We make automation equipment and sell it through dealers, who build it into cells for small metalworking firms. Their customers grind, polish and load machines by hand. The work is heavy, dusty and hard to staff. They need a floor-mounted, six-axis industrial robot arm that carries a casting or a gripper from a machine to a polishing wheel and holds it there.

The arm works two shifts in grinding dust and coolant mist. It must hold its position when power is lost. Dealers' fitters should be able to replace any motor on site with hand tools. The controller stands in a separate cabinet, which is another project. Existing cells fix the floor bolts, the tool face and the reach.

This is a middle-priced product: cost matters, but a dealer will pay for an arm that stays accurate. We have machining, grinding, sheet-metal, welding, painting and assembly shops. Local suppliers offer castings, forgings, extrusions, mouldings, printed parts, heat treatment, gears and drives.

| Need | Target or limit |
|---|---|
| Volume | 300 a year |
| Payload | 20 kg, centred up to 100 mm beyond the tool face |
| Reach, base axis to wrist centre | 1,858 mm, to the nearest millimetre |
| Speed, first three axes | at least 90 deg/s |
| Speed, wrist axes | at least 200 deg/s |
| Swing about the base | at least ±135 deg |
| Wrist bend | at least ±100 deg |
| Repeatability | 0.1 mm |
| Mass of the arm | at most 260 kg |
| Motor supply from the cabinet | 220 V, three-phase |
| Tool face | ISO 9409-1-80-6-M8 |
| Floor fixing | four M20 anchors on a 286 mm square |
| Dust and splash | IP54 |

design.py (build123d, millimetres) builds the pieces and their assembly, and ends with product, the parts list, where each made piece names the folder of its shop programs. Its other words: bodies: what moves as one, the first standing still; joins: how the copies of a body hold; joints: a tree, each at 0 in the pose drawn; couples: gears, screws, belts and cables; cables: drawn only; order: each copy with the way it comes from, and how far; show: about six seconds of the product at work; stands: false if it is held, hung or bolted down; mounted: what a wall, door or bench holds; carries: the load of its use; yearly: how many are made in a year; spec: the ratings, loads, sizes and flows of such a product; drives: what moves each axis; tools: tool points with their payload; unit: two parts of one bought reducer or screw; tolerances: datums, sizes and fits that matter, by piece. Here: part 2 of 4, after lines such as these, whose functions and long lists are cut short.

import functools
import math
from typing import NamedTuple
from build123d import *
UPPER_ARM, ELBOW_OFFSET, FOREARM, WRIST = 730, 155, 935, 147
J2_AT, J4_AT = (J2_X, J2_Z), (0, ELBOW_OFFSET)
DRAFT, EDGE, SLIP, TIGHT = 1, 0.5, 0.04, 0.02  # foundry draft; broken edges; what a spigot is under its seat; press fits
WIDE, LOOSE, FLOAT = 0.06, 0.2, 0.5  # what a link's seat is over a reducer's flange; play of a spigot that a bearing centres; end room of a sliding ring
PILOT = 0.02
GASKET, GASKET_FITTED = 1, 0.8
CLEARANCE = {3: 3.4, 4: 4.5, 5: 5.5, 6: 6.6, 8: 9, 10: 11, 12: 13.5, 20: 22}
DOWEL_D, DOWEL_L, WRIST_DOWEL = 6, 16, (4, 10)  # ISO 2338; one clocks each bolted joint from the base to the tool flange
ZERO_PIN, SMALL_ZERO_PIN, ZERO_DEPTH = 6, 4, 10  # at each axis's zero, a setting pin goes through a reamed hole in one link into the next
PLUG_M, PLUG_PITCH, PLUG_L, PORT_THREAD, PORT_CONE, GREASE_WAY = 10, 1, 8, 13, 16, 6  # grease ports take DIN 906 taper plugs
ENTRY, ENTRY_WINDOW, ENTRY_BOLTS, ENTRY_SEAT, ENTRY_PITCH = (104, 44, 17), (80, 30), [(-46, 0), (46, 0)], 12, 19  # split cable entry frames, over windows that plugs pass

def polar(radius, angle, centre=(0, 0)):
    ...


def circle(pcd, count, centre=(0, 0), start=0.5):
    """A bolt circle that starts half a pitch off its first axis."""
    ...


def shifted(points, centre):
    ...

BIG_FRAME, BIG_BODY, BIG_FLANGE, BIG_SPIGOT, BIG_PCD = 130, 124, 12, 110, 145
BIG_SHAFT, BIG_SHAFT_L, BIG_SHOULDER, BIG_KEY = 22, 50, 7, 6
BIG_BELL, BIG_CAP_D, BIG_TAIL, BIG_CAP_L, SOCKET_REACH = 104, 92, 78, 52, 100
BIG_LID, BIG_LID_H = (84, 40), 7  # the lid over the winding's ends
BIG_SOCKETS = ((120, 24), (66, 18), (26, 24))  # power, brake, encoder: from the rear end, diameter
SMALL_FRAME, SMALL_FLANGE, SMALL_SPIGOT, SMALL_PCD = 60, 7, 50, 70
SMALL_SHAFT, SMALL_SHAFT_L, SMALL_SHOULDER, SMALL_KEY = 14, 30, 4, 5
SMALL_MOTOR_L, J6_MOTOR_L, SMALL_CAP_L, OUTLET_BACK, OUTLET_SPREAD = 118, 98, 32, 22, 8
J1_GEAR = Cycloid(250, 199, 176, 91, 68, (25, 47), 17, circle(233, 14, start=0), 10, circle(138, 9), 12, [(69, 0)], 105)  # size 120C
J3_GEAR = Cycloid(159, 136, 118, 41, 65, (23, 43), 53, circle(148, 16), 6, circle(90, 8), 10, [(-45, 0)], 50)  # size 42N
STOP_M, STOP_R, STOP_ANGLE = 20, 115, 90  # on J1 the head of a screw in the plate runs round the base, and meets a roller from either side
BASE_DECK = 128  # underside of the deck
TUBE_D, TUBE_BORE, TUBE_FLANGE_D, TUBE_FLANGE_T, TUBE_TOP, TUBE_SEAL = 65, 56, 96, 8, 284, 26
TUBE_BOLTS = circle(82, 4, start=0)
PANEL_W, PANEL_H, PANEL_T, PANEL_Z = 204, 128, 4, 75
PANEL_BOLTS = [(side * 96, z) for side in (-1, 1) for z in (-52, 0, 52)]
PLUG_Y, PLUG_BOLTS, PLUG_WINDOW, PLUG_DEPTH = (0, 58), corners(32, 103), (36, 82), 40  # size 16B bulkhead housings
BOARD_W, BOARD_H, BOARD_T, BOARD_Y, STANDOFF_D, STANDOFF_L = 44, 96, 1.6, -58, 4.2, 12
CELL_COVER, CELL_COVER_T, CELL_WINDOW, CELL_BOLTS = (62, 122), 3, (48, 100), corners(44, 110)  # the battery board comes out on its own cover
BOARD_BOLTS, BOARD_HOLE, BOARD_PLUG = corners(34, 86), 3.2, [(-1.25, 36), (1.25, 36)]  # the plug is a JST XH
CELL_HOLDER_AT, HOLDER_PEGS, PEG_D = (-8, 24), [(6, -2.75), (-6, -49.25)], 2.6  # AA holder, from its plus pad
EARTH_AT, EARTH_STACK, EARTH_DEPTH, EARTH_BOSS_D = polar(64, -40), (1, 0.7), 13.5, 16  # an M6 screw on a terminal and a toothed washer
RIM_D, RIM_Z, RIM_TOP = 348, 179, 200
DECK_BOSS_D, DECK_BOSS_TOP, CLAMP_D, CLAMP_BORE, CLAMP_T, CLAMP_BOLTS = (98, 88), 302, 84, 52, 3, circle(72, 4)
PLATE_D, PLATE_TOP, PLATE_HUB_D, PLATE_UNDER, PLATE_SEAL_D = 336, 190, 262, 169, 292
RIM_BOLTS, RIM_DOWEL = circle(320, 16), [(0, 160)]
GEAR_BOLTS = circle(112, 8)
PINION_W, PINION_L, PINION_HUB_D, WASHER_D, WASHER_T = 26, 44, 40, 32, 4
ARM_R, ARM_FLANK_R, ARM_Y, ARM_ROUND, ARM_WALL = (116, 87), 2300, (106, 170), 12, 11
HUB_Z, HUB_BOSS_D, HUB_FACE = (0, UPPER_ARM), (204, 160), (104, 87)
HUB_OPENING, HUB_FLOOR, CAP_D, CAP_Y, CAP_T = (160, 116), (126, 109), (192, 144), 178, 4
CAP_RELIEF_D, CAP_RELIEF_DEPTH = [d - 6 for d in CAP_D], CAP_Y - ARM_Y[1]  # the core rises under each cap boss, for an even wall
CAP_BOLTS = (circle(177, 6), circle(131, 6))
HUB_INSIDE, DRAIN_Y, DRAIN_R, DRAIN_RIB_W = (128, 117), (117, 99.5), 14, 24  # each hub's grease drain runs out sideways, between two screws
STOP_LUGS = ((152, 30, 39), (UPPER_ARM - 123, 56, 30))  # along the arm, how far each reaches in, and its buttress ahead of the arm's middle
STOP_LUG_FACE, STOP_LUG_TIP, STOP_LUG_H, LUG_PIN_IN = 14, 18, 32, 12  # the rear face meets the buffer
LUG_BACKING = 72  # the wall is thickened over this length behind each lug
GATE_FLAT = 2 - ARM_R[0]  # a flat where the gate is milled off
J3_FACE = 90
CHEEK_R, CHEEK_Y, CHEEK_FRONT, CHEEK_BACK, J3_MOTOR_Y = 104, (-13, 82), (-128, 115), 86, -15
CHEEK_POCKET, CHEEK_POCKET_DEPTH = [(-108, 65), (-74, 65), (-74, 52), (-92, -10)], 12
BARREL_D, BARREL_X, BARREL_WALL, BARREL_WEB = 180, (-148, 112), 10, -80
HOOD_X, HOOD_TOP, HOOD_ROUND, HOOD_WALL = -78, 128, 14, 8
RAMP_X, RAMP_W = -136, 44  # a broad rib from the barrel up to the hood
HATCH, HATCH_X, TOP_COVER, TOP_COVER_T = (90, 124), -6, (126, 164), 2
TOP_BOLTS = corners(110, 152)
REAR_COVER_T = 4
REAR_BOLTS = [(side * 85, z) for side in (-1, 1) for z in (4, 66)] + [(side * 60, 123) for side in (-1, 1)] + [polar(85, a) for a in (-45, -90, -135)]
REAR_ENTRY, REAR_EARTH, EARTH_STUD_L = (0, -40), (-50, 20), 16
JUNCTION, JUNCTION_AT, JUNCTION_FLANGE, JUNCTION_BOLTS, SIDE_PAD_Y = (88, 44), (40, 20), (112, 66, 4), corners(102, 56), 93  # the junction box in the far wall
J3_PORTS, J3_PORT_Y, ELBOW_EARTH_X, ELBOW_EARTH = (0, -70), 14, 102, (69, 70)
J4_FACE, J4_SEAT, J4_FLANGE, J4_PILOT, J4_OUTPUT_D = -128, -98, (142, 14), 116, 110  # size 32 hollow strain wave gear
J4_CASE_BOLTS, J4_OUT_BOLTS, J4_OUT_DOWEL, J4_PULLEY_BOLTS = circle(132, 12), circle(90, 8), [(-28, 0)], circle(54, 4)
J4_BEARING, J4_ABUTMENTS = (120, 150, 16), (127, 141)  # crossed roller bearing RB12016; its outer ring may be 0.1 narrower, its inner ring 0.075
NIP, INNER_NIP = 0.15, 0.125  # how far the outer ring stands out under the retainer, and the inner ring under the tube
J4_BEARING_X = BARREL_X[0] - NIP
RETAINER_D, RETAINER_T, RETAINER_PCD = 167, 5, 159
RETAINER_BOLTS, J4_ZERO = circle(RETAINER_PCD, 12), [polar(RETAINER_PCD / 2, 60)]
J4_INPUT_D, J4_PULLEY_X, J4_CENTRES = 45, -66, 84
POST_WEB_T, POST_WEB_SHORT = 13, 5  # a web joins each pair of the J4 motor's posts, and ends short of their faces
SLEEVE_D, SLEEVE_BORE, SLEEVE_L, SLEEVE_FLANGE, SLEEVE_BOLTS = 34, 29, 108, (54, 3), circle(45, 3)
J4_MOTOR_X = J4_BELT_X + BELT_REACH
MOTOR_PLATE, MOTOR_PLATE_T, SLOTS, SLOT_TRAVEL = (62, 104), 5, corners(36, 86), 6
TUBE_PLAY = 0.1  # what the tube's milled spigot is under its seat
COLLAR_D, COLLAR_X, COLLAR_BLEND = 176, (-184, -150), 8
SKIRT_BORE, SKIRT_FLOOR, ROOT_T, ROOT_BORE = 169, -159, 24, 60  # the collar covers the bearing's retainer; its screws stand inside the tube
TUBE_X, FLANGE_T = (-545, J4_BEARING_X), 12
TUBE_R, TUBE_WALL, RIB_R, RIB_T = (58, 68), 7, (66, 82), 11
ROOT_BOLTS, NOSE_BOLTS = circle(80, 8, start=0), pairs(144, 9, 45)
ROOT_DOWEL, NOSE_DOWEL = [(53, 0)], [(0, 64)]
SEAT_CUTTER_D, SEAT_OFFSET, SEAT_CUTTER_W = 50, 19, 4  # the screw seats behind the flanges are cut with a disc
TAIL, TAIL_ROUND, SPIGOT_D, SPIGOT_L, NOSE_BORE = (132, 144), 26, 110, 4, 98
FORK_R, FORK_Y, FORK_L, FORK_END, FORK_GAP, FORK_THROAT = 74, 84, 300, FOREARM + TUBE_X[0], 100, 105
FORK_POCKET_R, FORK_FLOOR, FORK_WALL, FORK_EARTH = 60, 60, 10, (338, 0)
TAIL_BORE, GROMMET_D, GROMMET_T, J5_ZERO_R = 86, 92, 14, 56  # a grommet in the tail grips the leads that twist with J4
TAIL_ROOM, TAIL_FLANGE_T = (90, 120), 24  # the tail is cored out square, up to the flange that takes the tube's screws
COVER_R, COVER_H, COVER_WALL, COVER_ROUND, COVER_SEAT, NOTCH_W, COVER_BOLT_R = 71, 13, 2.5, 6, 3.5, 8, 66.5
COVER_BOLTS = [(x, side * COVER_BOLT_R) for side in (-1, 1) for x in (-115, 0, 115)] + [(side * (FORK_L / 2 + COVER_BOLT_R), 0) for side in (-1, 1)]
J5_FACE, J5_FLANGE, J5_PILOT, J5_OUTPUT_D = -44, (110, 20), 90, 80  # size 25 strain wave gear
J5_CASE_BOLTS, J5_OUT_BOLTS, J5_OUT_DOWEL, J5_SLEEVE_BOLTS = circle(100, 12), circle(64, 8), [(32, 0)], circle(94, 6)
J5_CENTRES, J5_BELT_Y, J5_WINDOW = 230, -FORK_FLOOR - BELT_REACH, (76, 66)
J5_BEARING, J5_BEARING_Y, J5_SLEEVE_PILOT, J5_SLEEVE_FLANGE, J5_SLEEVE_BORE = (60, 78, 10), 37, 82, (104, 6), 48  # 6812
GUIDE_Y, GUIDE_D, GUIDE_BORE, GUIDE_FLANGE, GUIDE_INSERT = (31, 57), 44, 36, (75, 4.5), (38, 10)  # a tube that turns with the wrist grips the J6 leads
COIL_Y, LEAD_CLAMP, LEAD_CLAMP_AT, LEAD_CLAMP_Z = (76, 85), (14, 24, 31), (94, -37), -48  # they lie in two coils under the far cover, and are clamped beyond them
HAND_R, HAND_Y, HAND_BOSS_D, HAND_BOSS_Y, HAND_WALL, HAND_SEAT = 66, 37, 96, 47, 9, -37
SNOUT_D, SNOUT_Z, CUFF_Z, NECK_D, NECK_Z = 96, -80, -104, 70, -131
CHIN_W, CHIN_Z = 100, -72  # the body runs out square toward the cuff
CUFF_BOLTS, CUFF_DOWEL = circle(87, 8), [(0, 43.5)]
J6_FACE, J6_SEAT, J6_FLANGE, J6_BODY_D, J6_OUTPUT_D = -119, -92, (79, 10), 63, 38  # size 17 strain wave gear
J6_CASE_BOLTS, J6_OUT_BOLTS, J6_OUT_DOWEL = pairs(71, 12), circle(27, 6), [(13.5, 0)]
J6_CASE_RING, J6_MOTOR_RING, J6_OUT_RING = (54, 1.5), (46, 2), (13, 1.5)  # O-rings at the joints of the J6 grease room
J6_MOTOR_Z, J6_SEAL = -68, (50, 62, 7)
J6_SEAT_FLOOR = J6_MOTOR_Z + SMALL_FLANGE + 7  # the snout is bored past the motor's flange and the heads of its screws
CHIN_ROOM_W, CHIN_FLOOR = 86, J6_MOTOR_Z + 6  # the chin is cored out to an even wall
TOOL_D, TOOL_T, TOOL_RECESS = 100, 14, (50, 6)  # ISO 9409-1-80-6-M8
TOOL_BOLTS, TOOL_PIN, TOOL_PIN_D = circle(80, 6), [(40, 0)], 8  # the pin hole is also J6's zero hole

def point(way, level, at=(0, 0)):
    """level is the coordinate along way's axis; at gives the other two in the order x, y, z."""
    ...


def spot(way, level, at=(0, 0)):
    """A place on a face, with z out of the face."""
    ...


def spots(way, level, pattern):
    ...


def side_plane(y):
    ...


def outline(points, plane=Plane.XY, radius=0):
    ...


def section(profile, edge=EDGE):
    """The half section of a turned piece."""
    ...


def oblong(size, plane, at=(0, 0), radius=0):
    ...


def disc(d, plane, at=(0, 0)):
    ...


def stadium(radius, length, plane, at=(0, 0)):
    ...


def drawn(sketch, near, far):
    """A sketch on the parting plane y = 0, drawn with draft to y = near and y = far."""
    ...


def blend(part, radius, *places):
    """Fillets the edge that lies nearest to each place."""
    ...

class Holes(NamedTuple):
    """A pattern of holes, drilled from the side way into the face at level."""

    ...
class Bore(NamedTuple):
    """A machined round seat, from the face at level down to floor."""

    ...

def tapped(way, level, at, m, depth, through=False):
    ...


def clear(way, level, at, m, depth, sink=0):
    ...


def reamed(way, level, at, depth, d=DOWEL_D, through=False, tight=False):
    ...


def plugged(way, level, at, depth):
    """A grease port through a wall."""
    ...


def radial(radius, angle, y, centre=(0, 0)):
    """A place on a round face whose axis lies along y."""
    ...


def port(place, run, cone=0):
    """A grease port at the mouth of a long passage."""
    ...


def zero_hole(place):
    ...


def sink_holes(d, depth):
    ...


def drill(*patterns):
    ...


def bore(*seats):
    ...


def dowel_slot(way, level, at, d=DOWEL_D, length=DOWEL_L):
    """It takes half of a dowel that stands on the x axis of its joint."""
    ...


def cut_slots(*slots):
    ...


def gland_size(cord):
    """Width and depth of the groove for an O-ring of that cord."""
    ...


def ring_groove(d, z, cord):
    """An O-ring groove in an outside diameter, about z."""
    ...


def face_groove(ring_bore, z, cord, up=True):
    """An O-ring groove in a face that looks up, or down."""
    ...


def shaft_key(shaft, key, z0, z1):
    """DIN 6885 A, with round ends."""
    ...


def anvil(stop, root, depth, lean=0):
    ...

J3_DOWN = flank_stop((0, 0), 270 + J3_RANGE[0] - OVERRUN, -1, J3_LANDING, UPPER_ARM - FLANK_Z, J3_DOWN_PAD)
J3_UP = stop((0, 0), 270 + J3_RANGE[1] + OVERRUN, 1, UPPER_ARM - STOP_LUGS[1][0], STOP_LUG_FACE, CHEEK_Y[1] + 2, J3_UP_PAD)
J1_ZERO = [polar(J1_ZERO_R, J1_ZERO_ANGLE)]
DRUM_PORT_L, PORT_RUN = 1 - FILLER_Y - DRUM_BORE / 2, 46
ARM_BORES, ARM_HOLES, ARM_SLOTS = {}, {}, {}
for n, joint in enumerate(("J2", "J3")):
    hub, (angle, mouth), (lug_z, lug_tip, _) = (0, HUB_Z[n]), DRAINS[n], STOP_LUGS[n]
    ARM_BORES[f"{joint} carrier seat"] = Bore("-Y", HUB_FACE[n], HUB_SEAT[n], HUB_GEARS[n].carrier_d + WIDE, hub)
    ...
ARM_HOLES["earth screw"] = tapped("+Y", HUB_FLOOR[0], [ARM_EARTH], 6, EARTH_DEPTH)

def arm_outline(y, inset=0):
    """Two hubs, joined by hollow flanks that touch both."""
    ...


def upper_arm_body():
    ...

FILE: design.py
@functools.cache
def upper_arm_room():
    with BuildPart() as part:
        extrude(arm_outline(ARM_Y[1] - ARM_WALL, ARM_WALL + 1), ARM_Y[1] - ARM_Y[0] - 2 * ARM_WALL)
        fillet(part.edges().group_by(Axis.Y)[0] + part.edges().group_by(Axis.Y)[-1], 5)
        extrude(disc(HUB_OPENING[0] + 8, side_plane(HUB_INSIDE[0])), HUB_INSIDE[0] - ARM_Y[0], taper=-30, mode=Mode.SUBTRACT)
        extrude(oblong((DRAIN_RIB_W, ARM_R[0]), side_plane(HUB_INSIDE[0]), (0, -ARM_R[0] / 2)), HUB_INSIDE[0] - ARM_Y[0], taper=-10, mode=Mode.SUBTRACT)
        for z, _, _ in STOP_LUGS:
            extrude(oblong((2 * ARM_R[0], LUG_BACKING - 2 * ARM_WALL), side_plane(HUB_INSIDE[0] - 2), (0, z)), ARM_WALL, taper=-45, mode=Mode.SUBTRACT)
        for z, d in zip(HUB_Z, CAP_RELIEF_D):
            extrude(disc(d, side_plane(ARM_Y[1] - ARM_WALL), (0, z)), CAP_RELIEF_DEPTH, dir=(0, 1, 0), taper=45)
    return part.part


def make_upper_arm():
    with BuildPart() as part:
        add(upper_arm_body())
        add(upper_arm_room(), mode=Mode.SUBTRACT)
        split(bisect_by=Plane.XY.offset(GATE_FLAT))
        bore(*ARM_BORES.values())
        drill(*ARM_HOLES.values())
        cut_slots(*ARM_SLOTS.values())
    return part.part


# ================================================================ elbow housing
J3_SEAT = J3_FACE - J3_GEAR.flange[1]
HOOD_Z = ELBOW_OFFSET + HOOD_TOP
J4_PLATE_X = J4_MOTOR_X - MOTOR_PLATE_T
J4_SLOTS = [(y, J4_CENTRES + z) for z, y in SLOTS]
J4_SHOULDER = J4_BEARING_X + J4_BEARING[2]
SIDE_PAD_AT = shifted([JUNCTION_AT], J4_AT)[0]
ELBOW_BORES = {
    "J3 flange room": Bore("+Y", CHEEK_Y[1], J3_SEAT, J3_GEAR.flange_d + 3),
    "J3 case seat": Bore("+Y", J3_SEAT, J3_FACE - J3_GEAR.length - 1, J3_GEAR.pilot_d, lead=1),
    "J3 motor seat": Bore("-Y", J3_MOTOR_Y, J3_MOTOR_Y + 22, BIG_SPIGOT, lead=1),
    "J4 bearing seat": Bore("-X", BARREL_X[0], J4_SHOULDER, J4_BEARING[1], J4_AT),
    "J4 flange room": Bore("-X", J4_SHOULDER, J4_SEAT, J4_FLANGE[0] + 2, J4_AT),
    "J4 case seat": Bore("-X", J4_SEAT, BARREL_WEB, J4_PILOT, J4_AT),
    "earth seat": Bore("+X", ELBOW_EARTH_X + 2, ELBOW_EARTH_X, EARTH_BOSS_D + 4, shifted([ELBOW_EARTH], J4_AT)[0], 0),
}
ELBOW_HOLES = {
    "J3 case screws": tapped("+Y", J3_SEAT, J3_GEAR.case_bolts, 6, 17),
    "junction box screws": tapped("+Y", SIDE_PAD_Y, shifted(JUNCTION_BOLTS, SIDE_PAD_AT), 4, SIDE_PAD_Y - BARREL_D / 2 + BARREL_WALL + 1, True),
    "J3 motor screws": tapped("-Y", J3_MOTOR_Y, circle(BIG_PCD, 4), 8, 20),
    "J4 case screws": tapped("-X", J4_SEAT, shifted(J4_CASE_BOLTS, J4_AT), 5, 12.5),
    "motor plate screws": tapped("+X", J4_PLATE_X, shifted(J4_SLOTS, J4_AT), 5, 13),
    "earth screw": tapped("+X", ELBOW_EARTH_X, shifted([ELBOW_EARTH], J4_AT), 6, EARTH_DEPTH),
    "rear cover screws": tapped("+X", BARREL_X[1], shifted(REAR_BOLTS, J4_AT), 4, 9),
    "top cover screws": tapped("+Z", HOOD_Z, shifted(TOP_BOLTS, (HATCH_X, 0)), 6, 2 * BARREL_WALL, True),
    "retainer screws": tapped("-X", BARREL_X[0], shifted(RETAINER_BOLTS, J4_AT), 4, 12.5),
    "J4 zero hole": reamed("-X", BARREL_X[0], shifted(J4_ZERO, J4_AT), ZERO_DEPTH, SMALL_ZERO_PIN),
    **{f"J3 port {k}": port(radial(CHEEK_R, angle, J3_PORT_Y), PORT_RUN, PORT_CONE) for k, angle in enumerate(J3_PORTS, 1)},
    "J3 zero hole": zero_hole(radial(CHEEK_R, 270, STOP_LUGS[1][1] + LUG_PIN_IN)),
    "lower buffer": J3_DOWN.stud,
    "upper buffer": J3_UP.stud,
}


def hood_outline(inset, plane):
    """The housing's cross section, about the J4 axis: half round below, square above."""
    r, top = BARREL_D / 2 - inset, HOOD_TOP - inset
    with BuildSketch(plane) as sketch:
        with BuildLine():
            ThreePointArc((-r, 0), (0, -r), (r, 0))
            Polyline((r, 0), (r, top), (-r, top), (-r, 0))
        make_face()
        fillet(sketch.vertices().group_by(Axis.Y)[-1], 8)
    return sketch.sketch


def hood_plan(inset):
    """From above: the front has draft and round corners."""
    front, r = HOOD_X + inset, BARREL_D / 2 - inset + 0.5
    half = [(front + 2, r), (BARREL_X[1], r)]
    with BuildSketch() as sketch:
        Polygon((front, 0), *[(x, -y) for x, y in half], *half[::-1], align=None)
        fillet(sketch.vertices().group_by(Axis.X)[1], HOOD_ROUND - inset)
    return sketch.sketch


def junction_window():
    return oblong([side + 4 for side in JUNCTION], side_plane(SIDE_PAD_Y), SIDE_PAD_AT, 4)


def barrel_plane(x):
    return Plane(point("+X", x, J4_AT), (0, 1, 0), (1, 0, 0))


@functools.cache
def elbow_body():
    front, back = BARREL_X
    r = BARREL_D / 2
    reach = math.hypot(*CHEEK_FRONT)
    touch = polar(CHEEK_R, math.degrees(math.atan2(CHEEK_FRONT[1], CHEEK_FRONT[0]) + math.acos(CHEEK_R / reach)))
    heel = (CHEEK_BACK, math.sqrt(CHEEK_R**2 - CHEEK_BACK**2))
    with BuildSketch(Plane.XZ) as cheek:
        with BuildLine():
            ThreePointArc(touch, (0, -CHEEK_R), heel)
            Polyline(heel, (CHEEK_BACK, ELBOW_OFFSET - 12), (CHEEK_FRONT[0], ELBOW_OFFSET - 12), CHEEK_FRONT, touch)
        make_face()
    with BuildPart() as lobe:
        add(drawn(cheek.sketch, *CHEEK_Y))
        fillet([e for side in (0, -1) for e in lobe.edges().group_by(Axis.Y)[side] if e.center().Z < ELBOW_OFFSET - 13], 3)
    ramp = [(RAMP_X, r - 10), (HOOD_X + 4, r - 10), (HOOD_X + 4, HOOD_TOP), (RAMP_X, r - 4)]
    with BuildPart() as hood:
        extrude(hood_outline(0, barrel_plane(HOOD_X)), back - HOOD_X)
        extrude(hood_plan(0), HOOD_Z, mode=Mode.INTERSECT)
    with BuildPart() as part:
        add(hood.part)
        extrude(oblong((4 * r, 2 * (r - HOOD_ROUND)), Plane.XY), HOOD_Z, mode=Mode.INTERSECT)  # its flat front is blended into the barrel first
        extrude(disc(BARREL_D, barrel_plane(front)), back - front)
        blend(part, 4, *[(HOOD_X, side * r / 2, ELBOW_OFFSET + r - 10) for side in (-1, 1)])
        add(hood.part)
        add(lobe.part)
        extrude(oblong((BIG_FRAME, BIG_FRAME), side_plane(CHEEK_Y[0] + 1), radius=8), CHEEK_Y[0] + 1 - J3_MOTOR_Y)
        extrude(outline(CHEEK_POCKET, side_plane(CHEEK_Y[0]), 4), CHEEK_POCKET_DEPTH, dir=(0, 1, 0), taper=3 * DRAFT, mode=Mode.SUBTRACT)
        add(drawn(outline(shifted(ramp, J4_AT), Plane.XZ), -RAMP_W / 2, RAMP_W / 2))
        extrude(oblong([side + 4 for side in JUNCTION_FLANGE[:2]], side_plane(r - 6), SIDE_PAD_AT, 7), SIDE_PAD_Y - r + 6, dir=(0, 1, 0), taper=3 * DRAFT)
        anvil(J3_DOWN, r - 30, 50)
        anvil(J3_UP, 0, 40)
        split(bisect_by=Plane.YZ.offset(back), keep=Keep.BOTTOM)
    return part.part


@functools.cache
def elbow_room():
    r = BARREL_D / 2 - BARREL_WALL
    with BuildPart() as barrel:
        extrude(hood_outline(BARREL_WALL, barrel_plane(BARREL_WEB)), BARREL_X[1] - BARREL_WEB)
        extrude(hood_plan(HOOD_WALL), HOOD_Z, mode=Mode.INTERSECT)
        extrude(disc(2 * r - 16, barrel_plane(BARREL_WEB)), 2 * BARREL_WALL)
        extrude(junction_window(), 2 * BARREL_WALL)
        extrude(oblong(HATCH, Plane.XY.offset(HOOD_Z), (HATCH_X, 0), 12), -20)
        for y, z in J4_SLOTS:  # posts for the J4 motor plate
            extrude(disc(16, barrel_plane(J4_PLATE_X), (y, z)), BARREL_WEB - J4_PLATE_X, mode=Mode.SUBTRACT)
            if z > J4_CENTRES:
                extrude(oblong((POST_WEB_T, 2 * (z - J4_CENTRES)), barrel_plane(BARREL_WEB), (y, J4_CENTRES)), J4_PLATE_X - POST_WEB_SHORT - BARREL_WEB, mode=Mode.SUBTRACT)
        extrude(stadium(EARTH_BOSS_D / 2, 14, barrel_plane(ELBOW_EARTH_X + 2), (ELBOW_EARTH[0] + 7, ELBOW_EARTH[1])), -24, mode=Mode.SUBTRACT)
    with BuildPart() as gears:
        extrude(disc(J3_GEAR.pilot_d - 8, side_plane(J3_SEAT)), J3_SEAT - J3_MOTOR_Y - 22)
    return barrel.part, gears.part


def make_elbow_housing():
    with BuildPart() as part:
        add(elbow_body())
        add(elbow_room(), mode=Mode.SUBTRACT)
        bore(*ELBOW_BORES.values())
        drill(*ELBOW_HOLES.values())
    return part.part


# ================================================================ forearm tube
ROOT_SEAT, NOSE_SEAT, SEAT_STOCK = TUBE_X[1] - ROOT_T, TUBE_X[0] + FLANGE_T, 2.5
ROOT_SEAT_D = 2 * SEAT_CUTTER_D - 2
TUBE_BORES = {
    "skirt's edge": Bore("+X", TUBE_X[1], COLLAR_X[1], COLLAR_D + 2, lead=0, island=J4_ABUTMENTS[0]),
    "retainer room": Bore("+X", COLLAR_X[1], SKIRT_FLOOR, SKIRT_BORE, island=J4_ABUTMENTS[0]),
    "shaft seat": Bore("+X", TUBE_X[1], ROOT_SEAT, ROOT_BORE),
    "screw seat": Bore("-X", ROOT_SEAT - SEAT_CUTTER_W, ROOT_SEAT, ROOT_SEAT_D, lead=0),
}
TUBE_HOLES = {
    "root screws": clear("+X", TUBE_X[1], ROOT_BOLTS, 8, ROOT_T),
    "root dowel": reamed("+X", TUBE_X[1], ROOT_DOWEL, DOWEL_L / 2 + 0.5),
    "zero hole": reamed("+X", SKIRT_FLOOR, J4_ZERO, SKIRT_FLOOR - COLLAR_X[0] + 3, SMALL_ZERO_PIN, True),
    "nose screws": clear("-X", TUBE_X[0], NOSE_BOLTS, 6, FLANGE_T),
    "nose dowel": reamed("-X", TUBE_X[0], NOSE_DOWEL, DOWEL_L / 2 + 0.5),
}


def seat_centres(bolts):
    return [polar(math.hypot(*at) + SEAT_OFFSET, math.degrees(math.atan2(at[1], at[0]))) for at in bolts]


def tail_outline(x):
    return oblong(TAIL, Plane.YZ.offset(x), radius=TAIL_ROUND)


def rib_outline(x, r, top):
    with BuildSketch(Plane.YZ.offset(x)) as sketch:
        Polygon((r - 4, -RIB_T / 2 - 1), (top, -RIB_T / 2 + 1), (top, RIB_T / 2 - 1), (r - 4, RIB_T / 2 + 1), align=None)
        fillet(sketch.vertices().group_by(Axis.X)[-1], 3.5)
    return sketch.sketch


@functools.cache
def forearm_tube_body():
    nose, root = TUBE_X
    cast_t, front = FLANGE_T + SEAT_STOCK, COLLAR_X[0]
    with BuildPart() as flange:
        extrude(tail_outline(nose), cast_t)
        add(drawn(oblong((2 * cast_t, TAIL[1]), Plane.XZ, (nose, 0)), -TAIL[0], TAIL[0]), mode=Mode.INTERSECT)
    with BuildSketch() as collar:
        Polygon((front - 2 * COLLAR_BLEND, 0), (root, 0), (root, COLLAR_D / 2), (front, COLLAR_D / 2), (front - 2, TUBE_R[1] - 1.6), (front - 2 * COLLAR_BLEND, TUBE_R[1] - 3), align=None)
        fillet(collar.vertices().filter_by(lambda v: abs(v.X - front + 2) < 0.1), COLLAR_BLEND)
    with BuildPart() as rib:
        loft([rib_outline(x, r, top) for x, r, top in zip(TUBE_X, TUBE_R, RIB_R)], ruled=True)
    with BuildPart() as part:
        revolve(outline([(nose, 0), (root, 0), (root, TUBE_R[1]), (nose, TUBE_R[0])]), Axis.X)
        with Locations(*[Rot(90 * k, 0, 0) for k in range(4)]):
            add(rib.part)
        roots = part.edges().filter_by(lambda e: e.length > root - nose - 1 and 3 < min(abs(e.center().Y), abs(e.center().Z)) < RIB_T and math.hypot(e.center().Y, e.center().Z) < sum(TUBE_R) / 2 + 1)
        fillet(roots, 4)
        add(flange.part)
        revolve(collar.sketch, Axis.X)
        extrude(disc(SPIGOT_D - TUBE_PLAY, Plane.YZ.offset(nose)), -SPIGOT_L)
    return part.part


@functools.cache
def forearm_tube_room():
    nose, root = TUBE_X
    low, high = (r - TUBE_WALL for r in TUBE_R)
    floor, cored = ROOT_SEAT - SEAT_STOCK, ROOT_BORE / 2 - 3
    with BuildPart() as part:
        with BuildSketch() as half:
            Polygon((nose - SPIGOT_L, 0), (root, 0), (root, cored), (floor, cored), (floor, high - 0.5), (nose + 30, low + 1), (nose + 10, NOSE_BORE / 2), (nose - SPIGOT_L, NOSE_BORE / 2), align=None)
            fillet(half.vertices().sort_by(Axis.Y)[-1], 4)
        revolve(axis=Axis.X)
    return part.part


def make_forearm_tube():
    with BuildPart() as part:
        add(forearm_tube_body())
        add(forearm_tube_room(), mode=Mode.SUBTRACT)
        chamfer(part.edges().group_by(Axis.X)[0].sort_by(SortBy.RADIUS)[-1], EDGE)
        bore(*TUBE_BORES.values())
        with Locations(*spots("-X", NOSE_SEAT, seat_centres(NOSE_BOLTS))):
            sink_holes(SEAT_CUTTER_D, SEAT_CUTTER_W)
        drill(*TUBE_HOLES.values())
    return part.part


# ================================================================ wrist fork
FORK_MIDDLE, J5_MOTOR_AT, GROMMET_X = (FORK_L / 2, 0), (J5_CENTRES, 0), FORK_END - SPIGOT_L - 1 - GROMMET_T
FORK_BORES = {
    "J5 case seat": Bore("-Y", -FORK_FLOOR, -FORK_GAP / 2, J5_PILOT),
    "sleeve seat": Bore("+Y", FORK_FLOOR, FORK_GAP / 2, J5_SLEEVE_PILOT),
    "tube seat": Bore("+X", FORK_END, GROMMET_X + GROMMET_T, SPIGOT_D),
    "grommet seat": Bore("+X", GROMMET_X + GROMMET_T, GROMMET_X, GROMMET_D, lead=1),
}
FORK_HOLES = {
    "J5 case screws": tapped("-Y", -FORK_FLOOR, J5_CASE_BOLTS, 4, FORK_FLOOR - FORK_GAP / 2, True),
    "motor plate screws": tapped("-Y", -FORK_FLOOR, shifted(SLOTS, J5_MOTOR_AT), 5, 12, True),
    "near cover screws": tapped("-Y", -FORK_Y, shifted(COVER_BOLTS, FORK_MIDDLE), 4, 9.5),
    "sleeve screws": tapped("+Y", FORK_FLOOR, J5_SLEEVE_BOLTS, 4, FORK_FLOOR - FORK_GAP / 2, True),
    "earth screw": tapped("+Y", FORK_FLOOR, [FORK_EARTH], 6, FORK_FLOOR - TAIL_BORE / 2 + 1, True),
    "lead clamp screw": tapped("+Y", FORK_FLOOR, [LEAD_CLAMP_AT], 4, FORK_FLOOR - FORK_GAP / 2, True),
    "zero hole": reamed("+Y", FORK_FLOOR, [(J5_ZERO_R, 0)], FORK_FLOOR - FORK_GAP / 2, SMALL_ZERO_PIN, True),
    "far cover screws": tapped("+Y", FORK_Y, shifted(COVER_BOLTS, FORK_MIDDLE), 4, 9.5),
    "tube screws": tapped("+X", FORK_END, NOSE_BOLTS, 6, 15),
    "tube dowel": reamed("+X", FORK_END, NOSE_DOWEL, DOWEL_L / 2, tight=True),
}


@functools.cache
def fork_body():
    with BuildPart() as tail:
        extrude(tail_outline(FORK_END), FORK_L - 10 - FORK_END)
        add(drawn(oblong((2 * FORK_END, TAIL[1]), Plane.XZ, (FORK_END, 0)), -TAIL[0], TAIL[0]), mode=Mode.INTERSECT)
    with BuildPart() as part:
        add(drawn(stadium(FORK_R, FORK_L, Plane.XZ, FORK_MIDDLE), -FORK_Y, FORK_Y))
        add(tail.part)
        blend(part, 6, *[(FORK_L + FORK_R, side * TAIL[0] / 2, 0) for side in (-1, 1)])
    return part.part

@functools.cache
def fork_room():
    start, end = FORK_THROAT + FORK_WALL, FORK_L + 25
    with BuildPart() as gap:
        extrude(oblong((4 * FORK_THROAT, FORK_GAP), Plane.XY, (-FORK_THROAT, 0), 8), FORK_R + 10, both=True)
    with BuildPart() as box:
        extrude(oblong(TAIL_ROOM, Plane.YZ.offset(FORK_L), radius=12), FORK_END - TAIL_FLANGE_T - FORK_L)
        fillet(box.edges().group_by(Axis.X)[-1], 5)
        extrude(oblong((end - start, 2 * (FORK_R - FORK_WALL)), side_plane(FORK_FLOOR - 10), ((start + end) / 2, 0), 12), 2 * FORK_FLOOR - 22)
        extrude(oblong((end - start - 16, 96), side_plane(FORK_FLOOR), ((start + end) / 2, 0), 16), 12)
        extrude(oblong(J5_WINDOW, side_plane(13 - FORK_FLOOR), J5_MOTOR_AT, 4), 13)
        extrude(disc(TAIL_BORE, Plane.YZ.offset(FORK_END)), end - 10 - FORK_END)
    return gap.part, box.part


def make_wrist_fork():
    with BuildPart() as part:
        add(fork_body())
        add(fork_room(), mode=Mode.SUBTRACT)
        for side in (-1, 1):
            extrude(stadium(FORK_POCKET_R, FORK_L, side_plane(side * FORK_FLOOR), FORK_MIDDLE), FORK_Y - FORK_FLOOR, dir=(0, side, 0), mode=Mode.SUBTRACT)
        bore(*FORK_BORES.values())
        drill(*FORK_HOLES.values())
    return part.part


# ================================================================ wrist body
PLUG_SEAT = 2 - HAND_R
HAND_BORES = {
    "J5 output seat": Bore("-Y", -HAND_BOSS_Y, J5_FACE, J5_OUTPUT_D),
    "bearing seat": Bore("+Y", HAND_BOSS_Y, J5_BEARING_Y - FLOAT, J5_BEARING[1]),
    "guide seat": Bore("+Y", J5_BEARING_Y - FLOAT, GUIDE_Y[0], GUIDE_FLANGE[0], lead=0),
    "screw seat": Bore("+Y", GUIDE_Y[0], HAND_SEAT, GUIDE_FLANGE[0] - 2, lead=0),
    "J6 seat": Bore("-Z", SNOUT_Z, J6_SEAT_FLOOR, J6_FLANGE[0]),
    "plug seat": Bore("-X", -HAND_R - 1, PLUG_SEAT, 26, lead=0),
}
HAND_HOLES = {
    "J5 output screws": clear("-Y", J5_FACE, J5_OUT_BOLTS, 5, HAND_SEAT - J5_FACE),
    "cuff screws": tapped("-Z", SNOUT_Z, CUFF_BOLTS, 3, 11),
    "output dowel": reamed("-Y", J5_FACE, J5_OUT_DOWEL, HAND_SEAT - J5_FACE, WRIST_DOWEL[0], True, tight=True),
    "cuff dowel": reamed("-Z", SNOUT_Z, CUFF_DOWEL, WRIST_DOWEL[1] / 2, WRIST_DOWEL[0], tight=True),
    "zero hole": reamed("+Y", HAND_Y, [(0, J5_ZERO_R)], 5, SMALL_ZERO_PIN),
    "inspection plug": plugged("-X", PLUG_SEAT, (0, 0), HAND_WALL - 1),
}


def hand_outline(radius, corner):
    """From the side: round about J5, and straight from there to the chin's corners."""
    touch = polar(radius, math.degrees(math.atan2(corner[1], corner[0]) + math.acos(radius / math.hypot(*corner))))
    with BuildSketch(Plane.XZ) as side:
        with BuildLine():
            ThreePointArc(touch, (0, radius), (-touch[0], touch[1]))
            Polyline((-touch[0], touch[1]), (-corner[0], corner[1]), corner, touch)
        make_face()
        fillet(side.vertices().group_by(Axis.Y)[0], 6)
    return side.sketch


@functools.cache
def wrist_body_body():
    with BuildPart() as part:
        add(drawn(hand_outline(HAND_R, (CHIN_W / 2, CHIN_Z)), -HAND_Y, HAND_Y))
        fillet(part.edges().group_by(Axis.Y)[0] + part.edges().group_by(Axis.Y)[-1], 4)
        add(drawn(disc(HAND_BOSS_D + 2, Plane.XZ), -HAND_BOSS_Y, HAND_BOSS_Y))
        revolve(section([(0, SNOUT_Z), (SNOUT_D, SNOUT_Z), (SNOUT_D, SNOUT_Z + 8), (SNOUT_D - 12, -10), (0, -10)], 0), Axis.Z)
    return part.part


@functools.cache
def wrist_body_room():
    with BuildPart() as part:
        extrude(hand_outline(HAND_R - HAND_WALL, (CHIN_ROOM_W / 2, CHIN_FLOOR)), SMALL_FRAME / 2 - 1, both=True)
        fillet(part.edges().group_by(Axis.Y)[0] + part.edges().group_by(Axis.Y)[-1], 3)
        with BuildSketch(Plane.XY.offset(CHIN_FLOOR)):
            Rectangle(SMALL_FRAME + 4, SMALL_FRAME + 4)
            Circle(J6_FLANGE[0] / 2 + 0.5, mode=Mode.INTERSECT)
        extrude(amount=J6_MOTOR_L)
    return part.part


def make_wrist_body():
    with BuildPart() as part:
        add(wrist_body_body())
        add(wrist_body_room(), mode=Mode.SUBTRACT)
        bore(*HAND_BORES.values())
        drill(*HAND_HOLES.values())
    return part.part


# ================================================================ turned pieces; profiles are (diameter, z)
TUBE_L = TUBE_TOP - BASE_DECK
CABLE_TUBE = [(TUBE_BORE, -TUBE_FLANGE_T, 4), (TUBE_FLANGE_D, -TUBE_FLANGE_T), (TUBE_FLANGE_D, 0), (TUBE_D - SLIP, 0), (TUBE_D - SLIP, TUBE_L, 1.5), (TUBE_BORE, TUBE_L, 1.5)]
CABLE_TUBE_HOLES = {"flange screws": clear("-Z", -TUBE_FLANGE_T, TUBE_BOLTS, 6, TUBE_FLANGE_T)}


def make_cable_tube():
    with BuildPart() as part:
        revolve(section(CABLE_TUBE), Axis.Z)
        ring_groove(TUBE_D - SLIP, TUBE_SEAL, 2)
        drill(*CABLE_TUBE_HOLES.values())
    return part.part


PLATE_T, PLATE_RIM_T = PLATE_TOP - PLATE_UNDER, PLATE_TOP - RIM_Z
PLATE_BORE = J1_GEAR.pilot_d + WIDE
J1_PLATE = [(PLATE_BORE, -PLATE_T), (PLATE_HUB_D, -PLATE_T), (PLATE_HUB_D, -PLATE_RIM_T), (PLATE_D - LOOSE, -PLATE_RIM_T), (PLATE_D - LOOSE, 0, 1), (PLATE_BORE, 0, 1)]
J1_PLATE_HOLES = {
    "case screws": tapped("+Z", 0, J1_GEAR.case_bolts, 10, PLATE_T, True),
    "stop screw": tapped("+Z", 0, [polar(-STOP_R, STOP_ANGLE)], STOP_M, PLATE_T, True),
    "rim dowel": reamed("+Z", 0, RIM_DOWEL, DOWEL_L / 2, tight=True),
    "zero pin's way": clear("+Z", 0, J1_ZERO, ZERO_PIN, PLATE_RIM_T),
    "rim screws": clear("-Z", -PLATE_RIM_T, RIM_BOLTS, 6, PLATE_RIM_T),
}


def make_j1_plate():
    with BuildPart() as part:
        revolve(section(J1_PLATE), Axis.Z)
        face_groove(PLATE_SEAL_D, 0, 3)
        drill(*J1_PLATE_HOLES.values())
    return part.part


PINION_WASHER = [(CLEARANCE[6], 0, 0.3), (WASHER_D, 0), (WASHER_D, WASHER_T), (CLEARANCE[6], WASHER_T, 0.3)]


def make_pinion_washer():
    with BuildPart() as part:
        revolve(section(PINION_WASHER), Axis.Z)
    return part.part


# z runs forward from the J4 gear's output face
SHAFT_SHOULDER, SHAFT_SEAT, SHAFT_SINK = J4_FACE - J4_SHOULDER, J4_FACE - TUBE_X[1] - INNER_NIP, 7
SHAFT_L = SHAFT_SEAT + SPIGOT_L
J4_SHAFT = [(SLEEVE_D, 0), (J4_OUTPUT_D, 0), (J4_OUTPUT_D, -2), (J4_ABUTMENTS[0], -2), (J4_ABUTMENTS[0], SHAFT_SHOULDER), (J4_BEARING[0] + TIGHT, SHAFT_SHOULDER), (J4_BEARING[0] + TIGHT, SHAFT_SEAT, 1),
            (ROOT_BORE - SLIP, SHAFT_SEAT), (ROOT_BORE - SLIP, SHAFT_L), (SLEEVE_D, SHAFT_L)]
J4_SHAFT_SLOT = dowel_slot("-Z", 0, J4_OUT_DOWEL)
J4_SHAFT_HOLES = {
    "output screws": clear("+Z", SHAFT_SEAT, J4_OUT_BOLTS, 6, SHAFT_SEAT, SHAFT_SINK),
    "sleeve screws": tapped("+Z", SHAFT_L, SLEEVE_BOLTS, 3, 7),
    "tube screws": tapped("+Z", SHAFT_SEAT, ROOT_BOLTS, 8, SHAFT_SEAT, True),
    "tube dowel": reamed("+Z", SHAFT_SEAT, ROOT_DOWEL, DOWEL_L / 2, tight=True),
}


def make_j4_shaft():
    with BuildPart() as part:
        revolve(section(J4_SHAFT), Axis.Z)
        drill(*J4_SHAFT_HOLES.values())
        cut_slots(J4_SHAFT_SLOT)
    return part.part


CABLE_SLEEVE = [(SLEEVE_BORE, -SLEEVE_L), (SLEEVE_D - 2 * LOOSE, -SLEEVE_L), (SLEEVE_D - 2 * LOOSE, 0), (SLEEVE_FLANGE[0], 0), SLEEVE_FLANGE, (SLEEVE_BORE, SLEEVE_FLANGE[1], 1.5)]
CABLE_SLEEVE_HOLES = {"flange screws": clear("+Z", SLEEVE_FLANGE[1], SLEEVE_BOLTS, 3, SLEEVE_FLANGE[1])}


def make_cable_sleeve():
    with BuildPart() as part:
        revolve(section(CABLE_SLEEVE), Axis.Z)
        drill(*CABLE_SLEEVE_HOLES.values())
    return part.part


GUIDE_L = GUIDE_Y[1] - GUIDE_Y[0]
LEAD_GUIDE = [(GUIDE_BORE, 0, 1.5), (GUIDE_FLANGE[0] + 3 * TIGHT, 0), (GUIDE_FLANGE[0] + 3 * TIGHT, GUIDE_FLANGE[1]), (GUIDE_D, GUIDE_FLANGE[1]), (GUIDE_D, GUIDE_L), (GUIDE_INSERT[0], GUIDE_L),
              (GUIDE_INSERT[0], GUIDE_L - GUIDE_INSERT[1]), (GUIDE_BORE, GUIDE_L - GUIDE_INSERT[1], 0)]


def make_lead_guide():
    with BuildPart() as part:
        revolve(section(LEAD_GUIDE), Axis.Z)
    return part.part


SLEEVE_END, SLEEVE_SHOULDER, SLEEVE_STEP = (y - FORK_FLOOR for y in (J5_BEARING_Y, J5_BEARING_Y + J5_BEARING[2], FORK_GAP / 2))
J5_SLEEVE = [(J5_SLEEVE_BORE, SLEEVE_END, 1.5), (J5_BEARING[0] + TIGHT, SLEEVE_END, 1), (J5_BEARING[0] + TIGHT, SLEEVE_SHOULDER), (J5_BEARING[0] + 5, SLEEVE_SHOULDER), (J5_BEARING[0] + 5, SLEEVE_STEP), (J5_SLEEVE_PILOT - LOOSE, SLEEVE_STEP),
             (J5_SLEEVE_PILOT - LOOSE, 0), (J5_SLEEVE_FLANGE[0], 0), J5_SLEEVE_FLANGE, (J5_SLEEVE_BORE, J5_SLEEVE_FLANGE[1], 4)]
J5_SLEEVE_HOLES = {"flange screws": clear("+Z", J5_SLEEVE_FLANGE[1], J5_SLEEVE_BOLTS, 4, J5_SLEEVE_FLANGE[1])}


def make_j5_sleeve():
    with BuildPart() as part:
        revolve(section(J5_SLEEVE), Axis.Z)
        drill(*J5_SLEEVE_HOLES.values())
    return part.part


CUFF_L, HOUSING_L, HOUSING_SEAT, CUFF_SINK = SNOUT_Z - CUFF_Z, SNOUT_Z - NECK_Z, J6_SEAT - SNOUT_Z, 3.5
HOUSING_LIP = (J6_FACE - SNOUT_Z + 2, J6_SEAL[2] - HOUSING_L)
J6_HOUSING = [(J6_SEAL[1], -HOUSING_L), (NECK_D, -HOUSING_L), (NECK_D, -CUFF_L), (SNOUT_D, -CUFF_L), (SNOUT_D, 0), (J6_FLANGE[0], 0), (J6_FLANGE[0], HOUSING_SEAT), (J6_BODY_D, HOUSING_SEAT),
              (J6_BODY_D, HOUSING_LIP[0]), (J6_SEAL[0] + 6, HOUSING_LIP[0]), (J6_SEAL[0] + 6, HOUSING_LIP[1]), (J6_SEAL[1], HOUSING_LIP[1])]
J6_HOUSING_HOLES = {
    "case screws": tapped("+Z", HOUSING_SEAT, J6_CASE_BOLTS, 4, 7.5),
    "cuff screws": clear("-Z", -CUFF_L, CUFF_BOLTS, 3, CUFF_L, CUFF_SINK),
    "cuff dowel": reamed("+Z", 0, CUFF_DOWEL, WRIST_DOWEL[1] / 2 + 0.5, WRIST_DOWEL[0]),
    "zero hole": reamed("-Z", -CUFF_L, TOOL_PIN, 6, TOOL_PIN_D),
}


def make_j6_housing():
    with BuildPart() as part:
        revolve(section(J6_HOUSING), Axis.Z)
        drill(*J6_HOUSING_HOLES.values())
    return part.part


ADAPTER_Z = J6_SEAT + J6_FLANGE[1]
ADAPTER_T = J6_MOTOR_Z - ADAPTER_Z
ADAPTER_BORE, ADAPTER_FLOOR = 44, ADAPTER_T - 3 - gland_size(J6_MOTOR_RING[1])[1]  # the motor's spigot presses an O-ring on this floor
J6_ADAPTER = [(ADAPTER_BORE, 0), (J6_FLANGE[0] - SLIP, 0), (J6_FLANGE[0] - SLIP, ADAPTER_T), (SMALL_SPIGOT, ADAPTER_T), (SMALL_SPIGOT, ADAPTER_FLOOR), (ADAPTER_BORE, ADAPTER_FLOOR)]
J6_ADAPTER_HOLES = {
    "case screws": clear("+Z", ADAPTER_T, J6_CASE_BOLTS, 4, ADAPTER_T),
    "motor screws": tapped("+Z", ADAPTER_T, circle(SMALL_PCD, 4), 5, ADAPTER_T, True),
}


def make_j6_motor_adapter():
    with BuildPart() as part:
        revolve(section(J6_ADAPTER), Axis.Z)
        drill(*J6_ADAPTER_HOLES.values())
    return part.part


TOOL_SEAT, TOOL_SINK = WRIST + J6_FACE, 5.5
TOOL_FLANGE = [(PLUG_M - PLUG_PITCH, TOOL_RECESS[1]), TOOL_RECESS, (TOOL_RECESS[0], 0), (TOOL_D, 0, 1), (TOOL_D, TOOL_T, 1), (J6_SEAL[0], TOOL_T), (J6_SEAL[0], TOOL_SEAT + 2, 1), (J6_OUTPUT_D, TOOL_SEAT + 2), (J6_OUTPUT_D, TOOL_SEAT), (PLUG_M - PLUG_PITCH, TOOL_SEAT)]
TOOL_FLANGE_SLOT = dowel_slot("+Z", TOOL_SEAT, J6_OUT_DOWEL, *WRIST_DOWEL)
TOOL_FLANGE_HOLES = {
    "output screws": clear("-Z", TOOL_RECESS[1], J6_OUT_BOLTS, 5, TOOL_SEAT - TOOL_RECESS[1], TOOL_SINK),
    "vent": plugged("-Z", TOOL_RECESS[1], (0, 0), TOOL_SEAT - TOOL_RECESS[1]),  # the J6 gear is packed with grease on the bench, and this is plugged last
    "tool screws": tapped("-Z", 0, TOOL_BOLTS, 8, TOOL_T, True),
    "tool pin": reamed("-Z", 0, TOOL_PIN, TOOL_T, TOOL_PIN_D, True),
}


def make_tool_flange():
    with BuildPart() as part:
        revolve(section(TOOL_FLANGE), Axis.Z)
        drill(*TOOL_FLANGE_HOLES.values())
        cut_slots(TOOL_FLANGE_SLOT)
    return part.part


# ================================================================ covers, plates and gaskets
COVER_HOLES = {"rim screws": clear("-Z", 0, COVER_BOLTS, 4, COVER_SEAT)}


def notch_angle(at):
    return math.copysign(90, at[1]) if at[1] else 90 - math.copysign(90, at[0])


def make_side_cover():
    with BuildPart() as part:
        extrude(stadium(COVER_R, FORK_L, Plane.XY), COVER_H)
        fillet(part.edges().group_by(Axis.Z)[-1], COVER_ROUND)
        extrude(stadium(FORK_POCKET_R, FORK_L, Plane.XY), COVER_H - COVER_WALL, mode=Mode.SUBTRACT)
        with BuildSketch(Plane.XY.offset(COVER_SEAT)):
            with Locations(*[Location(polar(NOTCH_W / 2, notch_angle(at), at), notch_angle(at)) for at in COVER_BOLTS]):
                SlotCenterToCenter(NOTCH_W, NOTCH_W)
        extrude(amount=COVER_H, mode=Mode.SUBTRACT)
        drill(*COVER_HOLES.values())
    return part.part


def flat(blank, thickness, holes=(), windows=()):
    """A flat piece: its outline, less round holes (diameter, places) and windows."""
    with BuildPart() as part:
        extrude(blank, thickness)
        for window in windows:
            extrude(window, thickness, mode=Mode.SUBTRACT)
        for d, places in holes:
            with Locations(*places):
                Hole(d / 2)
    return part.part


def make_side_gasket():
    return flat(stadium(COVER_R, FORK_L, Plane.XY), GASKET, [(CLEARANCE[4], COVER_BOLTS)], [stadium(FORK_POCKET_R, FORK_L, Plane.XY)])


def make_clamp_ring():
    return flat(disc(CLAMP_D, Plane.XY), CLAMP_T, [(CLAMP_BORE, [(0, 0)]), (CLEARANCE[5], CLAMP_BOLTS)])


RETAINER_HOLES = {"screws and zero pin's way": clear("+Z", RETAINER_T, RETAINER_BOLTS + J4_ZERO, 4, RETAINER_T)}


def make_bearing_retainer():
    with BuildPart() as part:
        add(flat(disc(RETAINER_D, Plane.XY), RETAINER_T, [(J4_ABUTMENTS[1], [(0, 0)])]))
        drill(*RETAINER_HOLES.values())
    return part.part


def make_top_cover():
    return flat(oblong(TOP_COVER, Plane.XY, radius=8), TOP_COVER_T, [(CLEARANCE[6], TOP_BOLTS)])


def make_top_gasket():
    return flat(oblong(TOP_COVER, Plane.XY, radius=8), GASKET, [(CLEARANCE[6], TOP_BOLTS)], [oblong(HATCH, Plane.XY, radius=12)])


REAR_COVER_HOLES = {
    "entry screws": tapped("+Z", REAR_COVER_T, shifted(ENTRY_BOLTS, REAR_ENTRY), 5, REAR_COVER_T, True),
    "earth stud": Holes("+Z", REAR_COVER_T, [REAR_EARTH], 6, REAR_COVER_T, through=True),
}
CAP_HOLES = {"entry screws": tapped("+Z", CAP_T, ENTRY_BOLTS, 5, CAP_T, True)}


def make_rear_cover():
    with BuildPart() as part:
        add(flat(hood_outline(0, Plane.XY), REAR_COVER_T, [(CLEARANCE[4], REAR_BOLTS)], [oblong(ENTRY_WINDOW, Plane.XY, REAR_ENTRY, 5)]))
        drill(*REAR_COVER_HOLES.values())
    return part.part


def make_rear_gasket():
    return flat(hood_outline(0, Plane.XY), GASKET, [(CLEARANCE[4], REAR_BOLTS)], [hood_outline(BARREL_WALL, Plane.XY)])


def hub_cap(n):
    with BuildPart() as part:
        add(flat(disc(CAP_D[n], Plane.XY), CAP_T, [(CLEARANCE[5], CAP_BOLTS[n])], [oblong(ENTRY_WINDOW, Plane.XY, radius=5)]))
        drill(*CAP_HOLES.values())
    return part.part


def make_shoulder_cap():
    return hub_cap(0)


def make_elbow_cap():
    return hub_cap(1)


PANEL_HOLES = {
    "plug screws": tapped("+Z", PANEL_T, [at for y in PLUG_Y for at in shifted(PLUG_BOLTS, (y, 0))], 4, PANEL_T, True),
    "cell cover screws": tapped("+Z", PANEL_T, shifted(CELL_BOLTS, (BOARD_Y, 0)), 4, PANEL_T, True),
}
CELL_COVER_HOLES = {
    "standoffs": Holes("+Z", CELL_COVER_T, BOARD_BOLTS, STANDOFF_D, CELL_COVER_T, through=True),
}


def make_connector_panel():
    windows = [oblong(PLUG_WINDOW, Plane.XY, (y, 0), 2) for y in PLUG_Y] + [oblong(CELL_WINDOW, Plane.XY, (BOARD_Y, 0), 2)]
    with BuildPart() as part:
        add(flat(oblong((PANEL_W, PANEL_H), Plane.XY, radius=5), PANEL_T, [(CLEARANCE[5], PANEL_BOLTS)], windows))
        drill(*PANEL_HOLES.values())
    return part.part


def make_cell_cover():
    with BuildPart() as part:
        add(flat(oblong(CELL_COVER, Plane.XY, radius=5), CELL_COVER_T, [(CLEARANCE[4], CELL_BOLTS)]))
        drill(*CELL_COVER_HOLES.values())
    return part.part


def make_cell_gasket():
    return flat(oblong(CELL_COVER, Plane.XY, radius=5), GASKET, [(CLEARANCE[4], CELL_BOLTS)], [oblong(CELL_WINDOW, Plane.XY, radius=2)])


def make_panel_gasket():
    return flat(oblong((PANEL_W, PANEL_H), Plane.XY, radius=5), GASKET, [(CLEARANCE[5], PANEL_BOLTS)], [oblong((PANEL_W - 26, PANEL_H - 12), Plane.XY, radius=8)])


MOTOR_PLATE_SEAT = Bore("+Z", MOTOR_PLATE_T, 0, SMALL_SPIGOT, lead=0)
MOTOR_PLATE_HOLES = {"motor screws": tapped("+Z", MOTOR_PLATE_T, circle(SMALL_PCD, 4), 5, MOTOR_PLATE_T, True)}


def make_motor_plate():
    with BuildPart() as part:
        add(flat(oblong(MOTOR_PLATE, Plane.XY, radius=5), MOTOR_PLATE_T, windows=[stadium(CLEARANCE[5] / 2, SLOT_TRAVEL, Plane.XY, at) for at in SLOTS]))
        bore(MOTOR_PLATE_SEAT)
        drill(*MOTOR_PLATE_HOLES.values())
    return part.part


def make_battery_board():
    return flat(oblong((BOARD_W, BOARD_H), Plane.XY), BOARD_T, [(BOARD_HOLE, BOARD_BOLTS), (PEG_D, shifted(HOLDER_PEGS, CELL_HOLDER_AT))])


# ================================================================ bought parts, to their sizes
RUN = 0.1  # the gap, on the diameter, between the fixed and the turning part of a unit


def revolved(profile, edge=EDGE):
    with BuildPart() as part:
        revolve(section(profile, edge), Axis.Z)
    return part.part


def rotor_steps(length, shaft, core):
    """Inside a servo motor, from its face back: (diameter, from z) of the front journal, magnet core, rear journal, brake disc and encoder disc."""
    return [(shaft, 0), (core, -0.1 * length), (shaft, -0.55 * length), (core, -0.66 * length), (shaft, -0.68 * length), (0.6 * core, -0.88 * length), (0, -0.89 * length)]


def rotor_profile(steps, top, gap=0):
    profile = []
    for (d, _), (inner, below) in zip(steps, steps[1:]):
        grow = gap / 2 if d > inner else -gap / 2
        profile += [(d + gap, profile[-1][1] if profile else top), (d + gap, below - grow)]
    return [(0, profile[-1][1]), *profile[::-1]]


BIG_END_TAP, SMALL_END_TAP = tapped("+Z", BIG_SHAFT_L, [(0, 0)], 6, 19), tapped("+Z", SMALL_SHAFT_L, [(0, 0)], 5, 12)


@functools.cache
def keyed_socket(d, length):
    """Its mouth is at z = 0."""
    with BuildPart() as part:
        extrude(disc(d, Plane.XY), -length)
        with BuildSketch():
            Circle(d / 2 - 1.5)
            with Locations((0, d / 2 - 1.5)):
                Rectangle(2, 1.6, mode=Mode.SUBTRACT)
        extrude(amount=-5, mode=Mode.SUBTRACT)
    return part.part


def big_motor(length):
    """A 130 frame servo motor with brake and absolute encoder. The shaft points to +z, the sockets to +y."""
    screws = circle(BIG_PCD, 4)
    with BuildPart() as part:
        with BuildSketch() as flange:
            Rectangle(BIG_FRAME, BIG_FRAME)
            chamfer(flange.vertices(), 8)
        extrude(amount=-BIG_FLANGE)
        with BuildSketch(Plane.XY.offset(-BIG_FLANGE)) as frame:
            Rectangle(BIG_BODY, BIG_BODY)
            chamfer(frame.vertices(), 19)
            with Locations(*screws):
                Circle(9, mode=Mode.SUBTRACT)
        extrude(amount=BIG_FLANGE + BIG_TAIL - length)
        extrude(oblong(BIG_LID, side_plane(-BIG_BODY / 2), (0, BIG_TAIL + BIG_LID[1] / 2 - length), 3), BIG_LID_H)
        with BuildSketch(Plane.XY.offset(BIG_TAIL - length)) as bell:
            Rectangle(BIG_BELL, BIG_BELL)
            chamfer(bell.vertices(), 24)
        extrude(amount=BIG_CAP_L - BIG_TAIL)
        extrude(disc(BIG_CAP_D, Plane.XY.offset(-length)), BIG_CAP_L)
        fillet(part.edges().group_by(Axis.Z)[0], 4)
        for (back, d), flat_side in zip(BIG_SOCKETS, (BIG_BODY, BIG_BELL, BIG_CAP_D)):
            extrude(oblong((d + 8, d + 6), side_plane(flat_side / 2 + 4), (0, back - length), 3), 10)
            revolve(spot("+Y", flat_side / 2, (0, back - length)) * section([(0, 0), (d, 0), (d, SOCKET_REACH - flat_side / 2 - 14), (d - 4, SOCKET_REACH - flat_side / 2 - 14), (d - 4, SOCKET_REACH - flat_side / 2), (0, SOCKET_REACH - flat_side / 2)]),
                    Axis((0, 0, back - length), (0, 1, 0)))
        revolve(section([(0, 0), (BIG_SPIGOT - PILOT, 0), (BIG_SPIGOT - PILOT, 6), (0, 6)], 0), Axis.Z)
        ring_groove(BIG_SPIGOT - PILOT, 3, 2)
        revolve(section(rotor_profile(rotor_steps(length, 30, 70), 6, RUN) + [(0, 6)], 0), Axis.Z, mode=Mode.SUBTRACT)
        drill(clear("+Z", 0, screws, 8, BIG_FLANGE))
    return part.part


def big_rotor(length):
    with BuildPart() as part:
        shaft = [(BIG_SHAFT - SLIP / 2, BIG_SHOULDER), (BIG_SHAFT - SLIP / 2, BIG_SHAFT_L, 1), (0, BIG_SHAFT_L)]
        revolve(section(rotor_profile(rotor_steps(length, 30, 70), BIG_SHOULDER) + shaft, 0), Axis.Z)
        shaft_key(BIG_SHAFT, BIG_KEY, BIG_SHOULDER + 4, BIG_SHAFT_L - 3)
        drill(BIG_END_TAP)
    return part.part


def small_motor(length):
    """A 60 frame servo motor with brake and absolute encoder. Its two keyed sockets face +y, and stand within the frame."""
    screws = circle(SMALL_PCD, 4)
    with BuildPart() as part:
        with BuildSketch():
            Rectangle(SMALL_FRAME, SMALL_FRAME)
            Circle(39, mode=Mode.INTERSECT)
        extrude(amount=-SMALL_FLANGE)
        with BuildSketch(Plane.XY.offset(-SMALL_FLANGE)) as frame:
            Rectangle(SMALL_FRAME, SMALL_FRAME)
            chamfer(frame.vertices(), 11)
            with Locations(*screws):
                Circle(5, mode=Mode.SUBTRACT)
        extrude(amount=SMALL_FLANGE + SMALL_CAP_L - length)
        extrude(oblong((44, 44), Plane.XY.offset(-length), radius=10), SMALL_CAP_L)
        for side in (-1, 1):
            add(spot("+Y", SMALL_FRAME / 2 - 1, (side * OUTLET_SPREAD, OUTLET_BACK - length)) * keyed_socket(13, 10))
        revolve(section([(0, 0, 0), (SMALL_SPIGOT - SLIP, 0, 0), (SMALL_SPIGOT - SLIP, 3), (0, 3)]), Axis.Z)
        revolve(section(rotor_profile(rotor_steps(length, 17, 32), 3, RUN) + [(0, 3)], 0), Axis.Z, mode=Mode.SUBTRACT)
        drill(clear("+Z", 0, screws, 5, SMALL_FLANGE))
    return part.part


def small_rotor(length):
    with BuildPart() as part:
        shaft = [(SMALL_SHAFT - SLIP / 2, SMALL_SHOULDER), (SMALL_SHAFT - SLIP / 2, SMALL_SHAFT_L, EDGE), (0, SMALL_SHAFT_L)]
        revolve(section(rotor_profile(rotor_steps(length, 17, 32), SMALL_SHOULDER) + shaft, 0), Axis.Z)
        shaft_key(SMALL_SHAFT, SMALL_KEY, 9, SMALL_SHAFT_L - 1)
        drill(SMALL_END_TAP)
    return part.part


def carrier_taps(gear):
    return tapped("+Z", 0, gear.carrier_bolts, gear.carrier_m, 2 * gear.carrier_m + 2)


def cycloid_case(gear):
    """The pin ring, with the outer races of the main bearings; z = 0 is the carrier's face."""
    pilot, lip, race, (near, far) = gear.pilot_d - PILOT, gear.carrier_d + RUN, gear.carrier_d + 6 + RUN, gear.flange
    with BuildPart() as part:
        revolve(section([(lip, -gear.length), (pilot, -gear.length), (pilot, -far), (gear.flange_d, -far), (gear.flange_d, -near), (pilot, -near), (pilot, -5), (lip, -5),
                         (lip, RUN / 2 - 12), (race, RUN / 2 - 12), (race, 12 - RUN / 2 - gear.length), (lip, 12 - RUN / 2 - gear.length)]), Axis.Z)
        ring_groove(pilot, -gear.seal_depth, 2)
        drill(clear("+Z", -near, gear.case_bolts, gear.case_m, far - near))
    return part.part


def cycloid_carrier(gear):
    d, back = gear.carrier_d - SLIP, 2 - gear.length
    throat = gear.bore - 18 * (gear is J1_GEAR)
    with BuildPart() as part:
        revolve(section([(gear.bore, back), (d, back), (d, 12 - gear.length), (d + 6, 12 - gear.length), (d + 6, -12), (d, -12), (d, 0), (throat, 0), *[(throat, -40), (gear.bore, -40)] * (gear is J1_GEAR)]), Axis.Z)
        face_groove(gear.face_seal_d, 0, 2)
        drill(carrier_taps(gear), reamed("+Z", 0, gear.dowel, DOWEL_L / 2, tight=True))
    return part.part


CENTRE_SHAFT_TAPS = tapped("+Z", 0, GEAR_BOLTS, 6, 8, True)
